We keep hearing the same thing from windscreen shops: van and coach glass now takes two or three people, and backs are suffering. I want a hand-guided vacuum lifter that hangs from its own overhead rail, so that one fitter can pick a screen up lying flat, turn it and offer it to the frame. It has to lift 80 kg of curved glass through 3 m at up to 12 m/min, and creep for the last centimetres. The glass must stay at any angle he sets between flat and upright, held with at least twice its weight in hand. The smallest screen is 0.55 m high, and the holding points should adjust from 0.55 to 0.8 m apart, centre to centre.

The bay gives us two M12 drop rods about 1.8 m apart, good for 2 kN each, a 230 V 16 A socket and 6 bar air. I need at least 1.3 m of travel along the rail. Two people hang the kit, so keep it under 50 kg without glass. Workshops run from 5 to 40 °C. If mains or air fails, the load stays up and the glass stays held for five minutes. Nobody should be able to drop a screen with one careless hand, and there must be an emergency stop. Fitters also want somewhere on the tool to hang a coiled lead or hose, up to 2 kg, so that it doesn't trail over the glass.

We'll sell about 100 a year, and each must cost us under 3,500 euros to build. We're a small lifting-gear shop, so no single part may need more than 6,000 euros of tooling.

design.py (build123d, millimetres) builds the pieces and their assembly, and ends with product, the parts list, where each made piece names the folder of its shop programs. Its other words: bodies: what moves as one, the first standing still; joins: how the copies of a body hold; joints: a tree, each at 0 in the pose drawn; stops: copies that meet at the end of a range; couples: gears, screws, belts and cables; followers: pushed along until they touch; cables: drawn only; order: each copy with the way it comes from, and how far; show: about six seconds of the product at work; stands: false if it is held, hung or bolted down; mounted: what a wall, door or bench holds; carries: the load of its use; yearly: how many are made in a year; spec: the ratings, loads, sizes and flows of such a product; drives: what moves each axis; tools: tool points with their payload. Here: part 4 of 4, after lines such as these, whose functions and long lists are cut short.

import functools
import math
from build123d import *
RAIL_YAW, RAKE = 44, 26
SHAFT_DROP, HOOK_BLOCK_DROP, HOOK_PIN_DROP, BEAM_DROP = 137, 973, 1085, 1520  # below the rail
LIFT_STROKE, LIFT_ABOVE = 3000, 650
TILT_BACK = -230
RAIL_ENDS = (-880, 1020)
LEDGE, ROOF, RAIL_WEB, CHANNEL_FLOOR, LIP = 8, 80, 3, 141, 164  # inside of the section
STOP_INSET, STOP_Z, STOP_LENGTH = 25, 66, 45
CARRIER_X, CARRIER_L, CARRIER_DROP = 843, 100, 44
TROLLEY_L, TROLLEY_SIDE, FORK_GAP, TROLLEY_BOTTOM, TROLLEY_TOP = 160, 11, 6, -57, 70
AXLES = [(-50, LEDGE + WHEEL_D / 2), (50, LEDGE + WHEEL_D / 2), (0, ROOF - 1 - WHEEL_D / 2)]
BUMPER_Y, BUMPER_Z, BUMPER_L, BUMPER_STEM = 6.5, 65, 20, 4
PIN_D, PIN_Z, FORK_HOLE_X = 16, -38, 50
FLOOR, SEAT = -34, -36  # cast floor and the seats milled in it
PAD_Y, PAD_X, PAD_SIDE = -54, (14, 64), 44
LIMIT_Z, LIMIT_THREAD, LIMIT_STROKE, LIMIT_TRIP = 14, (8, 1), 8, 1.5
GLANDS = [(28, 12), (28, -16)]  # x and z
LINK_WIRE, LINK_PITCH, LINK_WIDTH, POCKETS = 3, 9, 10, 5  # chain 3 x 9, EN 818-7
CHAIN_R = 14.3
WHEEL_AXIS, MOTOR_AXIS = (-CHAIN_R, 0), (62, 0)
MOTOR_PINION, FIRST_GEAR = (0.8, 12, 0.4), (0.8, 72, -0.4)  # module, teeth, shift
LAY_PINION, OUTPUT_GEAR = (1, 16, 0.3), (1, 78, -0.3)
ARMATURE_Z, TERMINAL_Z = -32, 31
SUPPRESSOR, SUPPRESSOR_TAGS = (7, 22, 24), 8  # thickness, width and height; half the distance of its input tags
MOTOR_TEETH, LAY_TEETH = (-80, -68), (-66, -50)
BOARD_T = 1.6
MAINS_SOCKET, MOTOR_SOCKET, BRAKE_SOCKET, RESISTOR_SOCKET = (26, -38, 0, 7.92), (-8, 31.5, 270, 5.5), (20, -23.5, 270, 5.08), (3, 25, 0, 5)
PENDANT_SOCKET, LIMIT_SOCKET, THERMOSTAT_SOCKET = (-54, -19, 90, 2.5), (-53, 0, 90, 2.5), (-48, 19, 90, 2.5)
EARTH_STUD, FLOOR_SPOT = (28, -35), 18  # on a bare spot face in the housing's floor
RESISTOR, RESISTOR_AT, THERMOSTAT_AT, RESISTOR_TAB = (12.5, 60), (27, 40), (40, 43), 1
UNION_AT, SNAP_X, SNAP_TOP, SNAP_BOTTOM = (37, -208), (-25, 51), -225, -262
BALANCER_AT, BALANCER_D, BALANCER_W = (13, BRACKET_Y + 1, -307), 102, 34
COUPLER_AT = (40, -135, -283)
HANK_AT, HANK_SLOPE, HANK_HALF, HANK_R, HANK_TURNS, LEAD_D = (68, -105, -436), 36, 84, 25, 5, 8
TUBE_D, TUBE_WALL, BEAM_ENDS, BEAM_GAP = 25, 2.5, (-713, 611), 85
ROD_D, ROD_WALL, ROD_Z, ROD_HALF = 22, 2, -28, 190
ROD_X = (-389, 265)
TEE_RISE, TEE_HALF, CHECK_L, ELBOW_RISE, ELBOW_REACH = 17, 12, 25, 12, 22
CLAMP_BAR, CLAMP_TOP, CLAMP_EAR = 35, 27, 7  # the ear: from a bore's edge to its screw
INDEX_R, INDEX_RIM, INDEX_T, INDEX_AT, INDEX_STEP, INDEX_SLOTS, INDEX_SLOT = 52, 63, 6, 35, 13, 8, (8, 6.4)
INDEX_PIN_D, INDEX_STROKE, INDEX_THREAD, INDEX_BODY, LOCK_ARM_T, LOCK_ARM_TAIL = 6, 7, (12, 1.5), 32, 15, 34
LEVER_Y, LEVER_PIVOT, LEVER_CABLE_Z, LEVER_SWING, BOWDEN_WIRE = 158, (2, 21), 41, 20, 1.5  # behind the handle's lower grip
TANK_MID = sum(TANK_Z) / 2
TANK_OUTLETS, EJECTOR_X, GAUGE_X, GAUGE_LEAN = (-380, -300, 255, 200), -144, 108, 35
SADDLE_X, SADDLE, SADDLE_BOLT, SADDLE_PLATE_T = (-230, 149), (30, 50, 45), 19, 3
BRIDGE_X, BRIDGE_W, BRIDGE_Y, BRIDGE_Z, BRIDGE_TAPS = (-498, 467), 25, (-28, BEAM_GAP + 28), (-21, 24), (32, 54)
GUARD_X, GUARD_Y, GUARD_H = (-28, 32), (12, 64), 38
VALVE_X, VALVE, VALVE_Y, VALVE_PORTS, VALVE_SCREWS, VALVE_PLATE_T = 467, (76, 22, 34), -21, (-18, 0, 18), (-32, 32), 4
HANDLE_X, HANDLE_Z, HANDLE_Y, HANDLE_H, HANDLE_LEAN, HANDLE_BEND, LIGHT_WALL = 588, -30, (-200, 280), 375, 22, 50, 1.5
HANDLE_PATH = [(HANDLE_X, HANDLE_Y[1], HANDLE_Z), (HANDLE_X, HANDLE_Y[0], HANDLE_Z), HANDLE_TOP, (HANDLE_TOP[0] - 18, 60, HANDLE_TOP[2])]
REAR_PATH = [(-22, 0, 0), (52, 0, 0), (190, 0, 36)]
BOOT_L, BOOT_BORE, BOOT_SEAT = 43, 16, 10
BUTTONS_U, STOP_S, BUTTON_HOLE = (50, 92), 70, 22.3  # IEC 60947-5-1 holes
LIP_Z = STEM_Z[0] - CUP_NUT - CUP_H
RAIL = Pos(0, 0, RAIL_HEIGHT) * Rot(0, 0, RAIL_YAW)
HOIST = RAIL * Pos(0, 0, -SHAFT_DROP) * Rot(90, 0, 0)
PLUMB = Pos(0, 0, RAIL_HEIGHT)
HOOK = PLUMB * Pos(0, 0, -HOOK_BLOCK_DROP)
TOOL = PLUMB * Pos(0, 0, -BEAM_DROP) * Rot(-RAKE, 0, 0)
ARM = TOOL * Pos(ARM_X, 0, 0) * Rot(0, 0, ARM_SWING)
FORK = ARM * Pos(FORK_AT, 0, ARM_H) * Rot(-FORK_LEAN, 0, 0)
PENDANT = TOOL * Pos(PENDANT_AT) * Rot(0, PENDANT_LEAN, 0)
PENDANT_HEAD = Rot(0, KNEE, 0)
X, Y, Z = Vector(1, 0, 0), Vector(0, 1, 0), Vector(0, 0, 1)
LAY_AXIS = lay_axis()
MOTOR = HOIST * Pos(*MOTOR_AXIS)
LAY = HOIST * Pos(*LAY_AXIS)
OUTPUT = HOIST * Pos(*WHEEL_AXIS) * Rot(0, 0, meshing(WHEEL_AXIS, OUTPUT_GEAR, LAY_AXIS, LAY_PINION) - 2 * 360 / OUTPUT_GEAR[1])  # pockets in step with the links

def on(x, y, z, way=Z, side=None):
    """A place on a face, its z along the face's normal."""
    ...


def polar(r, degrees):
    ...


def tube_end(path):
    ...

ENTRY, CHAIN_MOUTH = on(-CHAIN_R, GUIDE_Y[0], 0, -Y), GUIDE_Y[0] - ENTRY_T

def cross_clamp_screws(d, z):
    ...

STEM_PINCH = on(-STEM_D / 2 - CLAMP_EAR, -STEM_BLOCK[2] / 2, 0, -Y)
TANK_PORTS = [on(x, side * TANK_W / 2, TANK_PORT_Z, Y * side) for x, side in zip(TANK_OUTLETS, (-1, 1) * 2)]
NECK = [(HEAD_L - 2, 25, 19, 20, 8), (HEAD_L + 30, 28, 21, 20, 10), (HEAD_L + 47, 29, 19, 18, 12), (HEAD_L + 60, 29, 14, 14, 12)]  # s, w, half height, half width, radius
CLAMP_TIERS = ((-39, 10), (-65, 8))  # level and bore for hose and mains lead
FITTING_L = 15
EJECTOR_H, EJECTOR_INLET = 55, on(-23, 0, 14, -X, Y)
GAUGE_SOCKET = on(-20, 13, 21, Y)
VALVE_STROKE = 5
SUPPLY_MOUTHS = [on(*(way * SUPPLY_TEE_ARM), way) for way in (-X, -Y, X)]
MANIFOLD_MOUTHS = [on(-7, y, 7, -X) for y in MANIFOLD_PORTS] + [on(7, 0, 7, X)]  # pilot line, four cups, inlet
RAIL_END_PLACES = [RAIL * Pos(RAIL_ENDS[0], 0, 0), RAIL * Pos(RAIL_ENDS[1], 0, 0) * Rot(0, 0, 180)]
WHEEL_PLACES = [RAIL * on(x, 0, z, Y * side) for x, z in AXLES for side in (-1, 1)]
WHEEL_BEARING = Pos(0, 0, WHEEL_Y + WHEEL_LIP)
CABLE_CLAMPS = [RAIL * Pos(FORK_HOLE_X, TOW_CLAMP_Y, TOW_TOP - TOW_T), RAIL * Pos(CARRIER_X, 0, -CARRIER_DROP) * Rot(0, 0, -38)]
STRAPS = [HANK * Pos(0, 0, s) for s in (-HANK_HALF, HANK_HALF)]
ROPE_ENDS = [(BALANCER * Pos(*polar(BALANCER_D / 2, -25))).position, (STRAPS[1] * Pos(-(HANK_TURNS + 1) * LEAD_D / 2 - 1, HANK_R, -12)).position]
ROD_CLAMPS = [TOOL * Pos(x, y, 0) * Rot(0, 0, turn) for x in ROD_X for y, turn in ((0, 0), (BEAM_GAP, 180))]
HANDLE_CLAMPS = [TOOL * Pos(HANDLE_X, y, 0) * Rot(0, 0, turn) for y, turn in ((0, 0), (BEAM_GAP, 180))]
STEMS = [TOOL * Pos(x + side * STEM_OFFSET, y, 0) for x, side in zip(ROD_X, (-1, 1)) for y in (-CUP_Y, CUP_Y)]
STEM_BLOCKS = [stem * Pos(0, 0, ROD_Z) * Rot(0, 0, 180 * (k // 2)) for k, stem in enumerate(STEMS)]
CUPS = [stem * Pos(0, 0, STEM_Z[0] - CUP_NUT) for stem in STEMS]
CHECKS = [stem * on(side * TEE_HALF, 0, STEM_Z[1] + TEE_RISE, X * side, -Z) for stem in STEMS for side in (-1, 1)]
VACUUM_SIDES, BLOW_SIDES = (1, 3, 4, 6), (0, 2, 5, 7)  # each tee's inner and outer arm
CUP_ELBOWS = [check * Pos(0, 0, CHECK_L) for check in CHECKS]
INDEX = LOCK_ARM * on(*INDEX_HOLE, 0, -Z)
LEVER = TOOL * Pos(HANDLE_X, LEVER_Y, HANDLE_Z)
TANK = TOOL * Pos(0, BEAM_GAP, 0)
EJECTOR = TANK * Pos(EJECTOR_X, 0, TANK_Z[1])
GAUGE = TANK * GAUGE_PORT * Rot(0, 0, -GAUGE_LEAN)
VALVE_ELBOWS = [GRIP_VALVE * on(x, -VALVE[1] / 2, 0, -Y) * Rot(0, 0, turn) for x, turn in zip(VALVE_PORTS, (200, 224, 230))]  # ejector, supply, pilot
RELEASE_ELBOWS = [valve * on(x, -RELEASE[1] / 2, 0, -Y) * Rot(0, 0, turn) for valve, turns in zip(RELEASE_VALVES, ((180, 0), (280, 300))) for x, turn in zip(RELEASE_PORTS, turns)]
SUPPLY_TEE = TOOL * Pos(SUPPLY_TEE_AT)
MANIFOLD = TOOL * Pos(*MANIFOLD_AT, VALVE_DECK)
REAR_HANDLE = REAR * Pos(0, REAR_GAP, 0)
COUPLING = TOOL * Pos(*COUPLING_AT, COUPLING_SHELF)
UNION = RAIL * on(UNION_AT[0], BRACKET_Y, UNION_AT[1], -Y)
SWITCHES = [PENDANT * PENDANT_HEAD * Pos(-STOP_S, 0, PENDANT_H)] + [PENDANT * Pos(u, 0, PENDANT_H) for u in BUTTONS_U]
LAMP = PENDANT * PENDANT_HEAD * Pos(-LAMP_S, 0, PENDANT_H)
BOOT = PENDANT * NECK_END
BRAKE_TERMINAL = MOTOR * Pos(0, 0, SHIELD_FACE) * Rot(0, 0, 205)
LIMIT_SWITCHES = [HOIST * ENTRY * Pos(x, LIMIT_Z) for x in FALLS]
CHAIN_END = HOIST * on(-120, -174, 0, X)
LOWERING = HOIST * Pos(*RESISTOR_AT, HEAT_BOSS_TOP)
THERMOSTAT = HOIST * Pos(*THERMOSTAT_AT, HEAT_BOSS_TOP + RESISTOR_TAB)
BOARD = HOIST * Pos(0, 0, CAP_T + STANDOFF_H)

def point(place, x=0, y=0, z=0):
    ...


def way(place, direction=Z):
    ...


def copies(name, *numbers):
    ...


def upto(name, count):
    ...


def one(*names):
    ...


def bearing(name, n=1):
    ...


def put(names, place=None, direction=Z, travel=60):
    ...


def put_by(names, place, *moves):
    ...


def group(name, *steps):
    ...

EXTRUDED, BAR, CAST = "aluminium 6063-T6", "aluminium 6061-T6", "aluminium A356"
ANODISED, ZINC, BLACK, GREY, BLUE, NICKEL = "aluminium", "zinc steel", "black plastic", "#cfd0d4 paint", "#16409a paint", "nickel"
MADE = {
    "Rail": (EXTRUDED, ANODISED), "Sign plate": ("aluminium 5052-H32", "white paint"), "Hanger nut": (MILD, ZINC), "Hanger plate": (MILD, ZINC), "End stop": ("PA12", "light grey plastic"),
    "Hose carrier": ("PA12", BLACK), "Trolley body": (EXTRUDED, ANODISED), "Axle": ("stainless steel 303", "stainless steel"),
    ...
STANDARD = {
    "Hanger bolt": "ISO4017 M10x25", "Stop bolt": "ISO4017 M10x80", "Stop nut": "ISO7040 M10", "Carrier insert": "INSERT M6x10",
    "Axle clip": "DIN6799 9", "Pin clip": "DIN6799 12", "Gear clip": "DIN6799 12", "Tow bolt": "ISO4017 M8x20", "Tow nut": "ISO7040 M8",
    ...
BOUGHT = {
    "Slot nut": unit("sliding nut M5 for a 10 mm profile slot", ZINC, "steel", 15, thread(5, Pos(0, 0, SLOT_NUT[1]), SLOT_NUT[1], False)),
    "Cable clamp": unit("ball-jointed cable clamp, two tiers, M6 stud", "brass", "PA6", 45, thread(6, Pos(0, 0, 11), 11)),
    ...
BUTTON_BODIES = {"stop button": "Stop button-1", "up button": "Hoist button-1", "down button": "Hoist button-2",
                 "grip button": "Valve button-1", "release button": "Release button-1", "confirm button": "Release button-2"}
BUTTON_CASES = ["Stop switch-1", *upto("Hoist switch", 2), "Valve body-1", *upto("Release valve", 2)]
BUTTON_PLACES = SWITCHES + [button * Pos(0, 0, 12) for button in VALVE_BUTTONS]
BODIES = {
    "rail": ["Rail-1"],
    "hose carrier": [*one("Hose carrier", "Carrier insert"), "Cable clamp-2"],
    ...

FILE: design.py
JOINS = [
    ["Carrier insert-1", "Hose carrier-1", "press"],
    *([f"Bumper-{n}", "Trolley body-1", "press"] for n in (1, 2)),
    *([f"Wheel bearing outer-{n}", f"Wheel-{n}", "press"] for n in range(1, 7)),
    *([f"Dowel-{n}", "Hoist housing-1", "press"] for n in (1, 2)), *([f"Dowel-{n}", "Chain guide-1", "press"] for n in (3, 4)),
    *([part, "Motor shaft-1", "press"] for part in one("Armature", "Drive bearing inner", "Shield bearing inner", "Brake disc", "Fan")),  # only the disc's hub is pressed; its lining floats on it
    *([ring, "Layshaft-1", "press"] for ring in upto("Layshaft bearing inner", 2)),
    *([ring, "Chain wheel-1", "press"] for ring in upto("Output bearing inner", 2)),
    *([hook, part, "linked"] for hook in upto("Snap hook", 2) for part in one("Hose bracket", "Balancer case")),
    ["Load chain-1", "Hook block-1", "linked"], ["Chain stop-2", "Load chain-1", "clamp"],
    *([part, "Control board-1", "solder"] for part in one("Power module", "Power stage")), ["Brush suppressor-1", "Stator-1", "solder"],
    ["Mains plug-1", "Mains coupler-1", "press"],  # held by its pins and earth contacts
    *([side, "Mast foot-1", "weld"] for side in [*upto("Mast plate", 2), "Index plate-1"]),  # MAG fillets
    *([f"Beam plug-{n}", f"Beam tube-{(n + 1) // 2}", "press"] for n in range(1, 5)),
    *([f"Rod plug-{n}", f"Cross rod-{(n + 1) // 2}", "press"] for n in range(1, 5)), ["Rod plug-5", "Bent arm-1", "press"],
    *([f"{name}-{n}", f"Cross rod-{(n + 1) // 2}", "clamp"] for name in ("Rod clamp", "Stem block") for n in range(1, 5)),
    *([f"Stem block-{n}", f"Cup stem-{n}", "clamp"] for n in range(1, 5)),
    *([clamp, "Beam tube-1", "clamp"] for clamp in one("Black bridge", "Valve bridge", "Arm clamp", "Handle clamp")),
    *([clamp, "Beam tube-2", "clamp"] for clamp in [*one("Black bridge", "Valve bridge", "Rear clamp"), "Handle clamp-2", *upto("Saddle", 2)]),
    *([clamp, "Handle-1", "clamp"] for clamp in [*upto("Handle clamp", 2), *one("Holder post", "Lever bracket")]),
    ["Arm clamp-1", "Bent arm-1", "clamp"], ["Fork clamp-1", "Bent arm-1", "clamp"], ["Fork strap-1", "Fork-1", "snap"], ["Rear clamp-1", "Rear handle-1", "clamp"],
    ["Grip-1", "Handle-1", "press"], ["Grip-2", "Handle-1", "press"], ["Grip-3", "Rear handle-1", "press"], ["Handle plug-1", "Rear handle-1", "press"],
    ["Stop switch-1", "Pendant body-1", "snap"], *([switch, "Pendant lid-1", "snap"] for switch in upto("Hoist switch", 2)),
    ["Pilot lamp-1", "Pendant body-1", "snap"], ["Pendant boot-1", "Pendant body-1", "snap"],
]


def joint(name, kind, parent, child, place, axis=Z, **more):
    return {"name": name, "type": kind, "on": parent, "moves": child, "at": point(place), "axis": way(place, axis), **more}


MM_A_DEGREE = 2 * POCKETS * LINK_PITCH / 360
TROLLEY_NOSE = TROLLEY_L / 2 + BUMPER_L
TRAVEL = [RAIL_ENDS[0] + STOP_LENGTH + TROLLEY_NOSE, CARRIER_X - CARRIER_L / 2 - TROLLEY_NOSE]
FESTOON = [-TRAVEL[1], RAIL_ENDS[1] - STOP_LENGTH - CARRIER_L / 2 - CARRIER_X]
FAR_SETTING = [BRIDGE_X[0] + (BRIDGE_W + CLAMP_BAR) / 2 - ROD_X[0] + GUARD_X[1] - BRIDGE_W / 2, SADDLE_X[0] - (SADDLE[0] + CLAMP_BAR) / 2 - ROD_X[0]]
NEAR_SETTING = [SADDLE_X[1] + (SADDLE[0] + CLAMP_BAR) / 2 - ROD_X[1], VALVE_X - 40 - CLAMP_BAR / 2 - ROD_X[1]]
JOINTS = [
    joint("travel", "slide", "rail", "trolley", RAIL * Pos(0, 0, AXLES[0][1]), X, range=TRAVEL),
    joint("festoon", "slide", "rail", "hose carrier", RAIL * Pos(CARRIER_X, 0, LEDGE), X, range=FESTOON),  # towed by the hose and pushed by the trolley
    *(joint(f"wheel {n}", "hinge", "trolley", f"wheel {n}", place * WHEEL_BEARING) for n, place in enumerate(WHEEL_PLACES, 1)),  # they roll with the travel
    joint("swing", "hinge", "trolley", "hoist", RAIL * Pos(0, 0, PIN_Z), Y, slack=True),
    joint("coupler", "ball", "hoist", "coupler", RAIL * Pos(COUPLER_AT), slack=True),
    *(joint(f"strap {n}", "ball", "hoist", f"strap {n}", place, slack=True) for n, place in enumerate(STRAPS, 1)),
    joint("chain end", "ball", "hoist", "chain end", CHAIN_END, slack=True),  # lies in the bucket, and rises to the lower limit's plunger with the last of the chain
    joint("hoisting", "hinge", "hoist", "chain wheel", OUTPUT, range=[(LIFT_ABOVE - LIFT_STROKE) / MM_A_DEGREE, LIFT_ABOVE / MM_A_DEGREE]),
    joint("layshaft", "hinge", "hoist", "layshaft", LAY * Pos(0, 0, LAY_TEETH[0])),
    joint("motor", "hinge", "hoist", "rotor", MOTOR),
    joint("upper limit", "slide", "hoist", "upper limit", LIMIT_SWITCHES[0], range=[-LIMIT_STROKE, 0]),
    joint("lower limit", "slide", "hoist", "lower limit", LIMIT_SWITCHES[1], range=[-LIMIT_STROKE, 0], holds_by=["Limit plunger-2", "Limit switch-2"]),
    joint("lift", "cord", "hoist", "hook block", PLUMB * Pos(0, 0, CHAIN_MOUTH - SHAFT_DROP), -Z, range=[-LIFT_ABOVE, LIFT_STROKE - LIFT_ABOVE]),
    joint("yaw", "hinge", "hook block", "hook", HOOK * Pos(0, 0, -40), range=[-180, 180]),  # the hook has no stop: hose and control lead end the turn
    joint("sway", "hinge", "hook", "mast", PLUMB * Pos(0, 0, -HOOK_PIN_DROP), X, slack=True),
    # With the lever pulled the beam turns freely, and 80 kg at this rake asks 125 N at each grip. Upright it puts 117 Nm, or 2.3 kN, on the index pin.
    # It is turned no further than flat, where no stop stands, and past upright only when empty
    joint("tilt", "hinge", "mast", "beam", TOOL, X, range=[TILT_BACK, RAKE], holds_by=one("Index pin", "Index plate"), after={"tilt lever": LEVER_SWING}),
    joint("tilt lever", "hinge", "beam", "tilt lever", LEVER * Pos(0, *LEVER_PIVOT), -X, range=[0, LEVER_SWING], holds_by=one("Tilt lever", "Lever bracket")),
    joint("index pin", "slide", "beam", "index pin", INDEX, range=[0, INDEX_STROKE]),
    joint("far cups", "slide", "beam", "far carrier", ROD_CLAMPS[0], X, range=FAR_SETTING, holds_by=["Rod clamp-1", "Beam tube-1"]),
    joint("near cups", "slide", "beam", "near carrier", ROD_CLAMPS[2], X, range=NEAR_SETTING, holds_by=["Rod clamp-3", "Beam tube-1"]),
    # The stop and grip buttons latch, and the others return by their own springs; the cups float in their bellows, without a joint
    *(joint(name, "slide", "beam", name, place, range=[-3 if "switch" in case else -VALVE_STROKE, 0], holds_by=[copy, case])
      for (name, copy), case, place in zip(BUTTON_BODIES.items(), BUTTON_CASES, BUTTON_PLACES)),
]
STOPS = [
    {"joint": "travel", "at": TRAVEL[0], "between": ["Bumper-1", "End stop-1"]},
    {"joint": "travel", "at": TRAVEL[1], "between": ["Bumper-2", "Hose carrier-1"]},
    {"joint": "festoon", "at": FESTOON[0], "between": ["Hose carrier-1", "Bumper-2"]},
    {"joint": "festoon", "at": FESTOON[1], "between": ["Hose carrier-1", "End stop-2"]},
    {"joint": "far cups", "at": FAR_SETTING[0], "between": ["Rod clamp-1", "Guard plate-1"]},
    {"joint": "far cups", "at": FAR_SETTING[1], "between": ["Rod clamp-2", "Saddle-1"]},
    {"joint": "near cups", "at": NEAR_SETTING[0], "between": ["Rod clamp-4", "Saddle-2"]},
    {"joint": "near cups", "at": NEAR_SETTING[1], "between": ["Rod clamp-3", "Valve plate-1"]},
]
COUPLES = [
    {"follows": "layshaft", "drive": "hoisting", "ratio": -OUTPUT_GEAR[1] / LAY_PINION[1], "between": ["Layshaft-1", "Output gear-1"]},
    {"follows": "motor", "drive": "layshaft", "ratio": -FIRST_GEAR[1] / MOTOR_PINION[1], "between": ["Motor shaft-1", "First gear-1"]},
    {"follows": "lift", "drive": "hoisting", "ratio": -MM_A_DEGREE, "drum": "Chain wheel-1"},
    {"follows": "index pin", "drive": "tilt lever", "ratio": INDEX_STROKE / LEVER_SWING, "cable": True},
]


def wheel_steps(n):
    place = WHEEL_PLACES[n - 1]
    return [put(f"Wheel spacer-{n}", place), group(f"wheel {n}", put(f"Wheel-{n}"), put(bearing("Wheel", n), place)), put(f"@wheel {n}", place), put(f"Axle clip-{n}", place)]


def stem_steps(n):
    """One cup with its stem and valves, on its rod's end."""
    stem, place, outward = STEMS[n - 1], STEM_BLOCKS[n - 1], Y if n % 2 == 0 else -Y
    steps = [put(f"Stem block-{n}", TOOL, outward), put(f"Stem block screw-{2 * n}", TOOL), put(f"Rod plug-{n}", TOOL, outward), put(f"Cup stem-{n}", stem, travel=160)]
    steps += [put(f"Stem block screw-{2 * n - 1}", place * STEM_PINCH), put([f"Suction cup-{n}", f"Cup fitting-{n}"], stem, -Z), put(f"Tee-{n}", stem)]
    steps += [put(f"{name}-{n}", CHECKS[sides[n - 1]], travel=20) for name, sides in (("Check valve", VACUUM_SIDES), ("Blow valve", BLOW_SIDES))]
    return steps + [put(f"Elbow-{k}", CHECKS[k - 1], travel=20) for k in (2 * n - 1, 2 * n)]


def clamp_screw_steps(name, clamps, screws):
    return [put(f"{name}-{n}", place, travel=36) for n, place in enumerate((clamp * screw for clamp in clamps for screw in screws), 1)]


ALONG_BEAM = 800
TROLLEY_STEPS = [
    put("Trolley body-1"), put(upto("Axle", 3), RAIL, -Y), *(step for n in range(1, 7) for step in wheel_steps(n)),
    put("Bumper-1", RAIL, -X), put("Bumper-2", RAIL, X),
    put("Tow arm-1", RAIL, -Y), put("Tow nut-1", RAIL, -Z), put("Tow bolt-1", RAIL, -Y), put("Cable clamp-1", RAIL, -Z), put("Cable clamp nut-1", RAIL),
]
CLUTCH_STACK = [*one("Clutch plate", "Clutch bush", "Clutch lining", "First gear"), "Clutch lining-2", "Clutch plate-2", *one("Clutch spring", "Clutch nut")]
HOIST_STEPS = [
    # Each bearing is pressed onto its shaft by its inner ring, and then slides into its bore
    put("Hoist housing-1"), group("chain guide", put("Chain guide-1"), put(copies("Dowel", 3, 4), HOIST)), put("@chain guide", HOIST, travel=110),
    group("chain wheel", put("Chain wheel-1"), put(bearing("Output"), HOIST, -Z), put(bearing("Output", 2), HOIST), put("Chain stripper-1", HOIST, -Y)),
    put("@chain wheel", HOIST, travel=130),
    put("Output wave washer-1", HOIST), put("Guide cap-1", HOIST), put([*upto("Guide screw", 2), "Short guide screw-1"], HOIST, travel=110),
    group("entry plate", put("Entry plate-1"), *(put([f"Limit switch-{n}", f"Limit plunger-{n}"], HOIST, Y) for n in (1, 2))), put("@entry plate", HOIST, -Y), put(upto("Entry screw", 2), HOIST, -Y),
    group("rotor", put("Motor shaft-1"), put("Armature-1", HOIST, travel=130), put(bearing("Drive"), HOIST, -Z), put(bearing("Shield"), HOIST)), put("@rotor", HOIST, travel=140),
    group("stator", put("Stator-1"), put("Brush suppressor-1", HOIST, -X)), put("@stator", HOIST, travel=140),
    put("Motor wave washer-1", HOIST), put("End shield-1", HOIST), put(upto("Tie screw", 2), HOIST, travel=110),
    put(one("Brake body", "Brake terminal", "Brake disc"), HOIST), put(upto("Brake screw", 3), HOIST), put("Fan-1", HOIST),
    put("Gear spacer-1", HOIST, -Z), put("Output key-1", OUTPUT, X, 10),
    group("gears", put("Layshaft-1"), *(put(copy, HOIST, -Z) for copy in CLUTCH_STACK), put(bearing("Layshaft"), HOIST), put(bearing("Layshaft", 2), HOIST, -Z),
          put("Output gear-1", HOIST, Vector(WHEEL_AXIS) - Vector(LAY_AXIS))),
    put("@gears", HOIST, -Z), put("Gear clip-1", OUTPUT, -X, 25), put(upto("Dowel", 2), HOIST, -Z), put("Gasket-1", HOIST, -Z),
    put("Layshaft wave washer-1", HOIST, -Z), put("Gear cover-1", HOIST, -Z), put(copies("Cover screw", 5, 6, 7, 8), HOIST, -Z),
    put(upto("Gland", 2), HOIST, -Y), *(put(copy, HOIST, travel=140) for copy in one("Earth lug", "Earth screw", "Lowering resistor", "Thermostat")),
    put(upto("Standoff", 2), HOIST), group("board", put("Control board-1"), put("Power module-1", HOIST), put("Power stage-1", HOIST, -Z)), put("@board", HOIST),
    put(upto("Board screw", 2) + upto("Stage screw", 2), HOIST), put("Motor cover-1", HOIST), put(upto("Cover sleeve", 4), HOIST), put(upto("Cover screw", 4), HOIST),
    put("Suspension eye-1", HOIST, Y), put(upto("Eye lock washer", 2), HOIST), put(upto("Eye screw", 2), HOIST),
    put("Hose bracket-1", HOIST, -Y), put(upto("Bracket lock washer", 2), HOIST, -Y), put(upto("Bracket screw", 2), HOIST, -Y), put("Bulkhead nut-1", HOIST, -Y), put("Bulkhead union-1", UNION),
]
MAST_STEPS = [
    put("Mast foot-1"), put([*upto("Mast plate", 2), "Index plate-1"], TOOL), put([*upto("Mast spacer", 2), "Buffer block-1"], TOOL, Y), put("Coupling bracket-1", TOOL, X),
    put(upto("Mast screw", 3), TOOL, X), put(upto("Mast nut", 3), TOOL, -X), put("Mast buffer-1", TOOL, -Y), put("Bulkhead nut-2", TOOL, X), put_by(one("Quick coupling"), TOOL, Z * 25, X * 60),
]
TANK_STEPS = [
    put("Vacuum tank-1"), put("Tank plug-1", TOOL, -X), put("Tank plug-2", TOOL, X), put([*copies("Straight fitting", 1, 3), *one("Vacuum indicator", "Gauge elbow")], TOOL, -Y),
    put(copies("Straight fitting", 2, 4), TOOL, Y), put(one("Gauge case", "Gauge dial"), GAUGE * GAUGE_SOCKET), put("Ejector-1", TOOL), put("Silencer-1", TOOL), put("Elbow-16", TOOL, -X),
]
TOOL_STEPS = [
    put("Lock arm-1"), put(upto("Beam tube", 2), TOOL, X, ALONG_BEAM), put("Pivot block-1", TOOL, X, ALONG_BEAM), put("Collar-1", TOOL, X, ALONG_BEAM), put(upto("Collar screw", 2), TOOL, -Z),
    put("Arm clamp-1", TOOL, -X, ALONG_BEAM), put("Rear clamp-1", TOOL, X, ALONG_BEAM), put("Saddle-1", TOOL, -X, ALONG_BEAM), put("Saddle-2", TOOL, X, ALONG_BEAM),
    put(copies("Rod clamp", 1, 2), TOOL, -X, ALONG_BEAM), put(copies("Rod clamp", 3, 4), TOOL, X, ALONG_BEAM), put(upto("Cross rod", 2), TOOL, -Y, 250),
    put("Rear handle-1", TOOL, X), put(upto("Rear clamp screw", 2), TOOL, -Z), put("Handle plug-1", TOOL, -X), put("Grip-3", REAR_HANDLE * tube_end(REAR_PATH), travel=120),
    put("Black bridge-1", TOOL, -X, 300), put("Valve bridge-1", TOOL, X, 300), put(upto("Bridge screw", 4), TOOL, -Z),
    *clamp_screw_steps("Rod clamp screw", ROD_CLAMPS, cross_clamp_screws(ROD_D, ROD_Z)),
    group("handle", put("Handle-1"), put("Handle clamp-1", TOOL, Y, 320), put("Holder post-1", TOOL, Y, 320), put("Handle clamp-2", TOOL, Y, 320), put("Post screw-1", PENDANT, X),
          put("Grip-1", TOOL * tube_end(HANDLE_PATH), travel=120), put(one("Lever bracket", "Tilt lever"), TOOL, Y, 150), put("Grip-2", TOOL, Y, 120)),
    put("@handle", TOOL, X), *clamp_screw_steps("Handle clamp screw", HANDLE_CLAMPS, cross_clamp_screws(TUBE_D, HANDLE_Z)),
    put(copies("Beam plug", 1, 3), TOOL, -X), put(copies("Beam plug", 2, 4), TOOL, X),
    *(step for n in range(1, 5) for step in stem_steps(n)),
    group("mast", *MAST_STEPS), put("@mast", TOOL), put("Pivot plate-1", TOOL, -Z), put(upto("Pivot washer", 4), TOOL, -Z), put(upto("Pivot bolt", 4), TOOL, -Z, 70),
    put(one("Index plunger", "Index pin"), TOOL, -X, 30),
    group("tank", *TANK_STEPS), put("@tank", TOOL), put(upto("Saddle plate", 2), TOOL, -Z), put(upto("Saddle screw", 4), TOOL, -Z),
    put(one("Guard plate", "Valve plate"), TOOL), put(upto("Plate lock washer", 4), TOOL), put(upto("Plate screw", 4), TOOL), put("Release manifold-1", TOOL), put(upto("Manifold screw", 2), TOOL),
    group("grip valve", put(one("Valve body", "Valve button")), put(copies("Elbow", 9, 10, 11), TOOL, -Y)), put("@grip valve", TOOL), put(upto("Valve screw", 2), TOOL),
    *(step for n in (1, 2) for step in (group(f"release valve {n}", put([f"Release valve-{n}", f"Release button-{n}"]), put(copies("Elbow", 10 + 2 * n, 11 + 2 * n), TOOL, Y)), put(f"@release valve {n}", TOOL))),
    put(upto("Release screw", 2) + upto("Confirm screw", 2), TOOL),
    put("Pendant holder-1", PENDANT), put("Pendant body-1", PENDANT), put(upto("Holder sleeve", 2), PENDANT), put(upto("Holder screw", 2), PENDANT),
    put(one("Stop switch", "Stop button"), SWITCHES[0]), put("Pilot lamp-1", LAMP), put("Pendant boot-1", BOOT),
    group("lid", put("Pendant lid-1"), *(put([f"Hoist switch-{n}", f"Hoist button-{n}"], PENDANT) for n in (1, 2))), put("@lid", PENDANT), put(upto("Lid screw", 4), PENDANT),
    put("Bent arm-1", TOOL), put(upto("Arm screw", 4), TOOL, -Y), put("Fork clamp-1", ARM, -X, 100), put("Fork clamp screw-1", FORK, Y), put("Rod plug-5", ARM, -X),
    put("Fork-1", FORK), put(upto("Fork lock washer", 2), FORK, travel=20), put(upto("Fork screw", 2), FORK, travel=20), put("Fork strap-1", FORK),
]
ORDER = [
    put("Rail-1"), put("Slot nut-1", RAIL, -X, 900), put("Slot nut-2", RAIL, X, 500), put("Sign plate-1", RAIL, -Y), put(upto("Sign screw", 2), RAIL, -Y),
    put("Hanger nut-1", RAIL, -X, 120), put("Hanger nut-2", RAIL, X, 120), put(upto("Hanger plate", 2), RAIL), put(upto("Hanger bolt", 4), RAIL),
    group("trolley", *TROLLEY_STEPS), put("@trolley", RAIL, -X, 1000),
    group("hose carrier", put("Hose carrier-1"), put("Carrier insert-1", RAIL, -Z), put("Cable clamp-2", RAIL, -Z)), put("@hose carrier", RAIL, X, 250),
    *(step for n, end in enumerate(RAIL_END_PLACES, 1) for step in (put(f"End stop-{n}", end, -X), put(f"Stop bolt-{n}", end, -Y, 100), put(f"Stop nut-{n}", end, Y))),
    group("hoist", *HOIST_STEPS), put("@hoist", RAIL, -Z), put("Load pin-1", RAIL, -Y), put("Pin clip-1", RAIL, -X, 30),
    put("Chain stop-1", HOIST, -Y), put_by(one("Chain bucket"), HOIST, Y * -25, Vector(-34, -85), Y * -60), put("Bucket bolt-1", HOIST, travel=150), put("Bucket nut-1", HOIST, -Z),
    put(one("Balancer case", "Balancer face"), RAIL, -Z), {"put": upto("Snap hook", 2), "in_place": "opened"},
    put(one("Hook block", "Hook"), PLUMB, -Z), put("Chain stop-2", PLUMB, -Y), {"put": ["Load chain-1"], "in_place": "threaded"}, put("Mast spacer-3", TOOL, X),
    group("tool", *TOOL_STEPS), put("@tool", PLUMB, -Z), put("Mast screw-4", TOOL, X), put("Mast nut-4", TOOL, -X),
    put("Supply tee-1", TOOL),  # it hangs in its three tubes, and goes in with them
    put("Mains coupler-1", RAIL, -Y), put("Mains plug-1", RAIL, -Z, 25), put("Rope stop-1", PLUMB, Y), {"put": upto("Lead strap", 2), "in_place": "tied"},
]


# ================================================================ cables and hoses
def run(body, place, *spots):
    """Stations (x, y, z, heading) on one body; without a heading the cable flows through."""
    return [[body, point(place, *spot[:3]), way(place, Vector(spot[3])) if len(spot) > 3 else None] for spot in spots]


def cable(d, finish, *runs):
    stations = [list(station) for part in runs for station in part]
    for before, at, after in zip(stations, stations[1:], stations[2:]):
        a, b = Vector(at[1]) - Vector(before[1]), Vector(after[1]) - Vector(at[1])
        at[2] = at[2] or list((a / a.length**2 + b / b.length**2).normalized())
    return {"d": d, "finish": finish, "through": stations}


def backward(stations):
    return [[body, at, heading and [-v for v in heading]] for body, at, heading in reversed(stations)]


def out_of(body, mouth, depth=8):
    """A tube or lead that leaves a fitting along the mouth's z."""
    return run(body, mouth, (0, 0, -depth, Z), (0, 0, 1, Z))


def into(body, mouth, depth=8):
    return backward(out_of(body, mouth, depth))


def elbow_mouth(elbow):
    return elbow * on(ELBOW_REACH, 0, ELBOW_RISE, X)


def into_socket(socket, pin, height=6):
    x, y, turn, pitch = socket
    return run("hoist", BOARD * Pos(x, y, BOARD_T) * Rot(0, 0, turn), ((pin - 1) * pitch, 0, 22, -Z), ((pin - 1) * pitch, 0, height, -Z))


def festoon(tier):
    """From the building's supply, through both cable clamps."""
    z, aside = CLAMP_TIERS[tier][0], RAIL * Pos(0, 0, -12 * tier)
    stations = run("hose carrier", aside, (1080, 80, -352, (-1, -0.1, 0.7)), (950, 60, -222))
    stations += run("hose carrier", CABLE_CLAMPS[1], (0, 52 - 10 * tier, z - 34), (0, 8, z, -Y), (0, -8, z, -Y), (0, -52 + 10 * tier, z - 38))
    stations += run("hose carrier", aside * Pos(6 * tier, 0, 0), (760, -65, -240), (686, -80, -356), (560, -100, -438))
    stations += run("trolley", aside * Pos(0, -11 * tier, 0), (270, -140, -411), (143, -160, -313), (77, -172, -202))
    return stations + run("trolley", CABLE_CLAMPS[0], (4, 52 - 11 * tier, z - 44), (0, 8, z, -Y), (0, -8, z, -Y))


# The spiral's turning points, left and right in turn: x and z
SPIRAL = [(21, -345), (100, -442), (-18, -518), (95, -576), (-20, -632), (92, -686), (-23, -732), (88, -781), (-30, -828), (82, -874), (-34, -910), (75, -957), (-40, -990), (69, -1031), (-46, -1062)]


def spiral():
    """4.3 m of hose."""
    # Its first four turns lie close behind the balancer
    stations = run("hoist", RAIL * Pos(78, -4, -262), *((*polar(34, 90 * k - 90), -2.5 * k) for k in range(16)))
    for k, ((x0, z0), (x1, z1)) in enumerate(zip(SPIRAL, SPIRAL[1:])):
        stations += run("hoist" if k < 2 else "hook block", PLUMB, (x0, 0, z0), ((x0 + x1) / 2, (x0 - x1) / 2, (z0 + z1) / 2))
    return stations + run("hook block", PLUMB, (SPIRAL[-1][0], 0, SPIRAL[-1][1]))


def hank():
    """The control lead's spare 2.6 m, wound flat between the elastic straps; a pull of about 50 N draws it out turn by turn."""
    edge, step = HANK_TURNS * LEAD_D / 2, LEAD_D / 4
    stations = run("strap 1", STRAPS[0], (-edge, HANK_R, 0, Z))
    for x in (k * LEAD_D - edge for k in range(HANK_TURNS)):
        stations += run("strap 2", STRAPS[1], (x, HANK_R, 0, Z), (x + step, 0, HANK_R, -Y), (x + 2 * step, -HANK_R, 0, -Z))
        stations += run("strap 1", STRAPS[0], (x + 2 * step, -HANK_R, 0, -Z), (x + 3 * step, 0, -HANK_R, Y), (x + LEAD_D, HANK_R, 0, Z))
    return stations + run("strap 2", STRAPS[1], (edge, HANK_R, 14, Z))


def behind_tank(lane, *xs):
    """A straight run in one of the five lanes behind the tank, clear of the carriers and the tilt lock."""
    y, z = ((114, 21), (114, 27.5), (114, 34), (120.5, 27.5), (120.5, 34))[lane]
    return run("beam", TOOL, *((x, y, z, X * math.copysign(1, xs[-1] - xs[0])) for x in xs))


def to_cup(elbow, *spots):
    """A tube's last part, with slack for its carrier's whole range."""
    body = "far carrier" if elbow < 4 else "near carrier"
    return run(body, TOOL, *spots) + into(body, elbow_mouth(CUP_ELBOWS[elbow]))


def release_line(port, *runs):
    return cable(6, TUBE, out_of("beam", MANIFOLD * MANIFOLD_MOUTHS[port], 5), *runs)


def vacuum_line(port, elbow, *spots):
    return cable(6, TUBE, out_of("beam", TANK * TANK_PORTS[port] * Pos(0, 0, FITTING_L)), to_cup(elbow, *spots))


HOSE, TUBE, RUBBER = "#1557c8 plastic", "black plastic", "black rubber"
BROWN, NEUTRAL, EARTH, RED, WHITE = "brown plastic", "blue plastic", "#8fbf26 plastic", "red plastic", "white plastic"
MAINS_GLAND, CONTROL_GLAND = (HOIST * on(x, PAD_Y - 25, z, -Y) for x, z in GLANDS)
HEAD = PENDANT * PENDANT_HEAD
SLEEVE = run("hoist", PLUMB, (149, -66, -560, (0.2, 0.15, -1)), (174, -46, -691), (182, -40, -835, -Z), (180, -102, -893, -Y), (200, -164, -826, (0.3, 0, 1)), (226, -168, -677),
             (214, -174, -530, (-0.3, 0, 1)), (184, -112, -462, (-0.3, 1, 0)), (166, -42, -528), (172, -14, -690))
SLEEVE += run("hook block", PLUMB, (212, 0, -873)) + run("mast", PLUMB, (267, 90, -1090)) + run("beam", PLUMB, (340, 138, -1319, (0.35, 0.1, -1)))
JACKET_END = -140  # inside the pendant
BOWDEN = out_of("beam", LEVER * on(0, -18, LEVER_CABLE_Z, -Y)) + run("beam", TOOL, (560, 115, 15), (500, 117, 20, -X), (440, 117, 20, -X)) + behind_tank(0, 380, -130)
BOWDEN += run("beam", TOOL, (-166, 80, 20, -Y), (-130, 44, 27, X)) + into("beam", INDEX * Pos(0, 0, INDEX_BODY))

# Supplies
#   230 V AC, 16 A, from the building: festoon lead, coupler, plug, hoist lead, mains socket J1, plug-in fuse T5A; the earth core has its own screw in the housing
#   325 V DC link, 2 A, from stop relay K1 (10 A, on the AC side), a 16 ohm NTC, bridge D1 and 220 uF
#   12 V DC, 0.25 A, from module PS1, isolated: stop relay, thermostat, pendant and limit switches
#   15 V and 5 V DC, 60 mA, at the link's minus, from converter U7 and regulator U2: power stage and controller
#   Air, 6 bar: festoon hose, bulkhead union, spiral hose, quick coupling, tee, grip valve and release valve
# Drives and inputs
#   Motor, 2.3 A: two legs of power stage U1 (10 A), pulsed by controller U3; socket J2, two cores of 0.75 mm2, brush suppressor. U3 limits it to 3 A by the shunt and holds its speed by volts and current
#   Hoist buttons: the first step creeps at 0.6 m/min, the second ramps up to 12 m/min in 2 s, and back on the first the speed is kept; optocouplers U4 to U6
#   Lowering: 100 kg gives back 160 W; above 380 V the third leg of U1 chops it into 400 ohm (360 W at most), socket J6. A whole descent warms the housing by 2 K
#   Brake, 54 mA: 205 V from diodes D2 and D3 behind K1, switched by Q1; socket J3, two cores. It opens once the shunt shows motor current, and sets once the ramp has ended
#   Stop button and thermostat (J7), in line: they feed K1, the pilot lamp and both hoist buttons; socket J4, six-core control lead. K1 cuts link and brake; the vacuum stays on
#   Limit switches: the upper in line with the up input, the lower with the down input; socket J5, two cores each
#   Ejector: fed by the grip valve, which stays on once pressed; tank and check valves hold the cups if the air fails
#   Blow-off: both release valves in line, manifold, and at each cup a valve that opens at 2 bar. The manifold also resets the grip valve, so the vacuum stays off afterwards
CABLES = [
    # The chain's run from its stop in the bucket over the wheel, without its links and its spare length
    cable(LINK_WIRE, ZINC, run("chain end", CHAIN_END, (0, 0, 1, Z), (0, 0, 13, Z)),
          run("hoist", HOIST, (-64, -130, 0), (-34, -72, 0), (-2 * CHAIN_R, -44, 0, Y), (-2 * CHAIN_R, 0, 0, Y), (-CHAIN_R, CHAIN_R, 0, X), (0, 0, 0, -Y), (0, CHAIN_MOUTH, 0, -Y)),
          run("hook block", HOOK, (0, 0, 0, -Z))),
    # Air to the tool
    cable(10, HOSE, festoon(0), run("trolley", RAIL, (50, -290, -48), (52, -325, -88), (52, -296, -146)), run("hoist", RAIL, (46, -235, -192), (30, -160, -214)), into("hoist", UNION * Pos(0, 0, 20), 11)),
    cable(8, HOSE, out_of("hoist", UNION * on(0, 0, -20, -Z), 11), run("hoist", RAIL, (40, -24, -236, -Z)), spiral(),
          run("hook block", PLUMB, (8, -56, -1102), (66, -4, -1088)), run("mast", PLUMB, (24, 48, -1072), (-36, 38, -1086), (-47, -8, -1143), (10, -52, -1194), (84, -14, -1208), (66, 62, -1262)),
          into("mast", COUPLING * Pos(0, 0, 76), 11)),
    # Mains
    cable(LEAD_D, RUBBER, festoon(1), run("trolley", RAIL, (46, -296, -80), (26, -326, -56), (12, -290, -32), (24, -222, -62)), run("hoist", RAIL, (30, -186, -122), (44, -146, -205)),
          into("coupler", RAIL * Pos(COUPLER_AT), 44)),
    cable(LEAD_D, RUBBER, out_of("coupler", RAIL * Pos(COUPLER_AT) * on(0, 0, -116, -Z), 11),
          run("hoist", PLUMB, (108, -62, -428), (66, -62, -432), (22, -64, -392), (6, -58, -340), (12, -28, -290)), into("hoist", MAINS_GLAND, 34)),
    *(cable(2, colour, run("hoist", HOIST, (x, -46, 13, Y), (x + 8, y, 16), (44, y, 30, Z), (44, y, 66, Z), (reach, (y - 38) / 2, top, -X)), into_socket(MAINS_SOCKET, pin))
      for colour, x, y, reach, top, pin in ((BROWN, 27, -37.5, 35, 76, 1), (NEUTRAL, 29.5, -40.5, 39, 72, 2))),
    cable(2, EARTH, run("hoist", HOIST, (28, -45, 10.5, Y), (34.5, -35, -2, -Z), (EARTH_STUD[0] + 6.5, EARTH_STUD[1], SEAT + 10, -Z))),
    # Motor, brake, lowering resistor, thermostat and limit switches
    *(cable(2, colour, run("hoist", HOIST, *((24, side * SUPPRESSOR_TAGS, TERMINAL_Z + up, Z) for up in (0, 8)), (24, 3 * side, 64, Z), (8, 3 * side + 14, 77)), into_socket(MOTOR_SOCKET, pin))
      for colour, side, pin in ((RED, 1, 1), (TUBE, -1, 2))),
    *(cable(1.5, colour, run("hoist", BRAKE_TERMINAL, (31, v, 17, X)), run("hoist", HOIST, (25, y, 71.5)), into_socket(BRAKE_SOCKET, pin, 10)) for colour, v, y, pin in ((TUBE, -2, -18, 1), (RED, 2, -23, 2))),
    *(cable(1.5, WHITE, run("hoist", LOWERING, (u, v, RESISTOR_TAB + 1, Z)), run("hoist", HOIST, (36, y, 37), (x, y + 1, 44, Z), (x, y + 1, 64, Z), (24, y - 4, top)), into_socket(RESISTOR_SOCKET, pin))
      for u, v, x, y, top, pin in ((-2, 0, 43, 35.5, 80, 1), (-2, -3, 42, 33.5, 77, 2))),
    *(cable(1.2, WHITE, run("hoist", THERMOSTAT, (-4, 3, z, (-1, 0.4, 0))), run("hoist", HOIST, (26, 46.5, 29 + z), (-28, 38, 26 + z), (-43, 28.5, 27 + z), (x, 28.6, 42, Z), (x, 28.6, 66, Z)), into_socket(THERMOSTAT_SOCKET, pin))
      for z, x, pin in ((3, -50, 1), (4.5, -48.5, 2))),
    *(cable(1.2, WHITE, run("hoist", HOIST, (u, y, LIMIT_Z + 5, Z), (u - 8, y, z, -X), (-49, y, z, -X), (x, y, 38, Z), (x, y, 62, Z), (x + 2, -12, 50 + z)), into_socket(LIMIT_SOCKET, pin))
      for u, x, z, pins in ((-2 * CHAIN_R, -58.5, 26, (1, 2)), (0, -57, 28, (3, 4))) for y, pin in zip((-28.5, -30), pins)),
    # Control lead: hank, flat sleeve, pendant
    cable(4, "grey plastic", run("hoist", HOIST, (28, -46, -16, Y), (22, -36, -3, Z), (19, -41, 16), (7, -43, 26, -X), (-34, -38, 26), (-52, -31.5, 42, Z), (-52, -31.5, 64, Z), (-52, -21, 75, Y)), into_socket(PENDANT_SOCKET, 4)),
    cable(LEAD_D, RUBBER, out_of("hoist", CONTROL_GLAND, 34), run("hoist", PLUMB, (-10, 8, -275), (-34, -30, -318), (-14, -74, -352)), hank(), SLEEVE,
          run("beam", BOOT, (0, 0, BOOT_L, -Z)), run("beam", HEAD, (JACKET_END, 0, NECK[-1][1], X))),
    cable(20, RUBBER, SLEEVE),  # the flat sleeve, drawn round
    cable(2, ZINC, *(run(body, Pos(), (*end, ROPE_ENDS[1] - ROPE_ENDS[0])) for body, end in zip(("hoist", "strap 2"), ROPE_ENDS))),  # the balancer's rope
    cable(2, ZINC, run("hoist", RAIL, (SNAP_X[0], BALANCER_AT[1] + 8, SNAP_BOTTOM + 8, (-1, 0, -1.5))), run("strap 1", STRAPS[0], (-(HANK_TURNS + 1) * LEAD_D / 2, HANK_R, 0, X))),  # strain relief
    # In the pendant: feed and return of the stop switch, the lamp, the feed of both buttons, their returns, and the common return of their second steps
    *(cable(1.2, colour, run("beam", HEAD, (JACKET_END, y / 2, 27.5, X), (-STOP_S - 10, y, 20, X))) for colour, y in ((RED, -2), (BROWN, 2))),
    cable(1.2, NEUTRAL, run("beam", HEAD, (JACKET_END, 0, 30, X)), run("beam", LAMP, (-8, 0, -20, X), (-2, 0, -14, Z))),
    cable(1.2, BROWN, run("beam", HEAD, (-STOP_S - 10, 2, 24, -X)), run("beam", LAMP, (8, 0, -20, -X), (2, 0, -14, Z))),
    *(cable(1.2, BROWN, run("beam", a, (10, 0, -28, X)), run("beam", b, (-10, 0, -28, X))) for a, b in zip(SWITCHES, SWITCHES[1:])),
    *(cable(1.2, WHITE, run("beam", HEAD, (JACKET_END, 2 * side, 29, X), (-STOP_S, 14 * side, 14, X)), run("beam", PENDANT, (u - 40, 8 * side, 9, X), (u - 9, 4.5 * side, 18, X))) for u, side in zip(BUTTONS_U, (-1, 1))),
    cable(1.2, TUBE, run("beam", HEAD, (JACKET_END, 1, 31, X), (-STOP_S, 14, 17, X)), run("beam", SWITCHES[1], (-30, 10, -25, X), (-9.5, 4.5, -24, X))),
    cable(1.2, TUBE, run("beam", SWITCHES[1], (9.5, 4.5, -24, X)), run("beam", SWITCHES[2], (-9.5, 4.5, -24, X))),
    # Tool: the supply winds twice round the pivot tube, so that the beam can tilt
    cable(6, TUBE, out_of("mast", COUPLING * on(0, 0, -22, -Z)), run("mast", TOOL, (46, -36, 40), (58, -34, -8)),
          run("beam", TOOL, *((76 + 5 * k, *polar(24, 90 * k - 90)) for k in range(9)), (150, 34, -2), (265, 34, 0), (325, 31, 20)), into("beam", SUPPLY_TEE * SUPPLY_MOUTHS[0])),
    cable(6, TUBE, out_of("beam", SUPPLY_TEE * SUPPLY_MOUTHS[1]), run("beam", TOOL, (380, -28, 33), (408, -48, 19)), into("beam", elbow_mouth(VALVE_ELBOWS[1]))),
    cable(6, TUBE, out_of("beam", elbow_mouth(VALVE_ELBOWS[0])), run("beam", TOOL, (372, -40, 22), (318, 12, 38), (225, 46, 62), (160, 88, 64), (60, 116, 58), (-120, 122, 60), (-160, 130, 68, -X)),
          into("beam", elbow_mouth(EJECTOR * EJECTOR_INLET))),
    # Release air: tee, both release valves, manifold, the grip valve's pilot port and the cups
    cable(6, TUBE, out_of("beam", SUPPLY_TEE * SUPPLY_MOUTHS[2]), into("beam", elbow_mouth(RELEASE_ELBOWS[0]))),
    cable(6, TUBE, out_of("beam", elbow_mouth(RELEASE_ELBOWS[1])), run("beam", TOOL, (534, 50, 38, Y), (522, 100, 34)), behind_tank(4, 480, 130), run("beam", TOOL, (70, 136, 66), (14, 156, 82)),
          into("beam", elbow_mouth(RELEASE_ELBOWS[2]))),
    release_line(5, run("beam", TOOL, (486, 68, 36), (508, 96, 34, Y)), behind_tank(3, 478, 130), run("beam", TOOL, (80, 136, 54), (40, 154, 68)), into("beam", elbow_mouth(RELEASE_ELBOWS[3]))),
    release_line(0, run("beam", TOOL, (402, 36, 44), (393, 4, 44), (395, -36, 36), (414, -56, 16), (445, -49, 10)), into("beam", elbow_mouth(VALVE_ELBOWS[2]))),
    release_line(1, run("beam", TOOL, (380, 48, 48), (352, 4, 48)), to_cup(5, (378, -62, 20), (384, -125, 0), (350, -165, 8))),
    release_line(2, run("beam", TOOL, (362, 68, 42)), to_cup(7, (350, 106, 50), (388, 136, 48), (396, 160, 32), (362, 172, 22))),
    release_line(3, run("beam", TOOL, (384, 86, 34)), behind_tank(1, 336, -400), to_cup(0, (-440, 80, 35), (-428, 10, 36), (-446, -70, 2), (-464, -145, 4))),
    release_line(4, run("beam", TOOL, (400, 96, 35)), behind_tank(2, 366, -400), to_cup(2, (-470, 120, 40), (-504, 142, 34), (-484, 168, 22))),
    # Vacuum
    vacuum_line(0, 1, (-384, -14, 35), (-406, -62, -12), (-402, -122, -10), (-378, -160, 8)),

    vacuum_line(1, 3, (-278, 138, 56), (-248, 150, 38), (-276, 162, 16), (-340, 172, 18)),
    vacuum_line(2, 4, (262, -14, 35), (284, -66, -12), (280, -124, -10), (256, -160, 6)),
    vacuum_line(3, 6, (222, 138, 52), (300, 140, 62), (325, 146, 40), (300, 152, 18), (258, 168, 22)),
    # Bowden cable of the tilt lock: sheath and wire
    cable(5, TUBE, BOWDEN),
    cable(BOWDEN_WIRE, ZINC, run("tilt lever", LEVER, (0, -4, LEVER_CABLE_Z, -Y)), BOWDEN, run("index pin", INDEX, (0, 0, -2, -Z))),
]

product = {
    "name": "Overhead-rail vacuum windscreen lifter",
    "yearly": 100,
    "pieces": {
        **{name: {"folder": name.lower().replace(" ", "_"), "material": material, "finish": finish} for name, (material, finish) in MADE.items()},
        "Black bridge": {"folder": "bridge", "material": BAR, "finish": "black anodised"},
        "Valve bridge": {"folder": "bridge", "material": BAR, "finish": ANODISED},
        **{name: {"bought": size} for name, size in STANDARD.items()},
        "Eye screw": {"bought": "ISO4762 M8x30", "finish": ZINC},
        **BOUGHT,
    },
    "bodies": BODIES,
    "joins": JOINS,
    "joints": JOINTS,
    "stops": STOPS,
    "couples": COUPLES,
    "followers": [{"joint": "upper limit", "between": ["Limit plunger-1", "Chain stop-2"], "toward": 1}],  # the other stop presses the lower limit likewise
    # 0.75 Nm x 29.25 x 0.92 = 20 Nm at the chain wheel; 100 kg on it asks for 14 Nm, and the clutch slips at 21
    "drives": [{"joint": "hoisting", "by": ["Stator-1", "Armature-1"], "rated": 20, "peak": 21, "speed": 800, "brake": True}],
    "tools": [{"on": "Beam tube-1", "at": point(TOOL, sum(ROD_X) / 2, 0, LIP_Z), "payload_kg": 80}],
    "cables": CABLES,
    "order": ORDER,
    # At -75 kPa the cups hold 3.68 kN; with friction 0.5 that is 2.1 times 80 kg at the worst rake, 63 degrees from flat
    "carries": [{"on": upto("Cup fitting", 4), "newtons": 785}],  # the glass hangs on the cups' lips
    "stands": False,
    "mounted": ["Rail-1"],  # by the building's drop rods in both hanger nuts
    "show": [
        {"move": {"tilt lever": LEVER_SWING}, "seconds": 0.2},
        {"move": {"hoisting": 220, "travel": -500, "festoon": -250, "yaw": 30, "tilt": RAKE}, "seconds": 1.3},  # over a lying screen
        {"move": {"hoisting": -353, "tilt lever": 0}, "seconds": 0.8},  # cups down on it
        {"move": {"grip button": -VALVE_STROKE}, "seconds": 0.2},
        {"move": {"hoisting": 220, "tilt lever": LEVER_SWING}, "seconds": 0.8},
        {"move": {"travel": 300, "festoon": 0, "yaw": -35, "tilt": -INDEX_STEP}, "seconds": 1.6},  # to the car, at the rake of its frame
        {"move": {"hoisting": 40, "tilt lever": 0}, "seconds": 0.5},
        {"move": {"release button": -VALVE_STROKE, "confirm button": -VALVE_STROKE, "grip button": 0}, "seconds": 0.3},
        {"move": {"hoisting": 220, "release button": 0, "confirm button": 0, "tilt lever": LEVER_SWING}, "seconds": 0.4},
        {"move": {"travel": 0, "yaw": 0, "tilt": 0}, "seconds": 0.9},
        {"move": {"hoisting": 0, "tilt lever": 0}, "seconds": 0.5},
    ],
    "spec": {
        "grams": 45000,
        "volts": 230,
        "watts": 450,
        "flows": [  # below the room's pressure: along the tank to the ejector, and from a cup up its stem to the tube
            {"of": "air", "bar": 0.85, "in": point(TANK, TANK_OUTLETS[0], 0, TANK_MID), "out": point(TANK, EJECTOR_X, 0, TANK_MID), "bore": 8},
            {"of": "air", "bar": 0.85, "in": point(CUPS[0], z=-7), "out": point(elbow_mouth(CUP_ELBOWS[1]), z=-4), "bore": 4},
        ],
    },
}
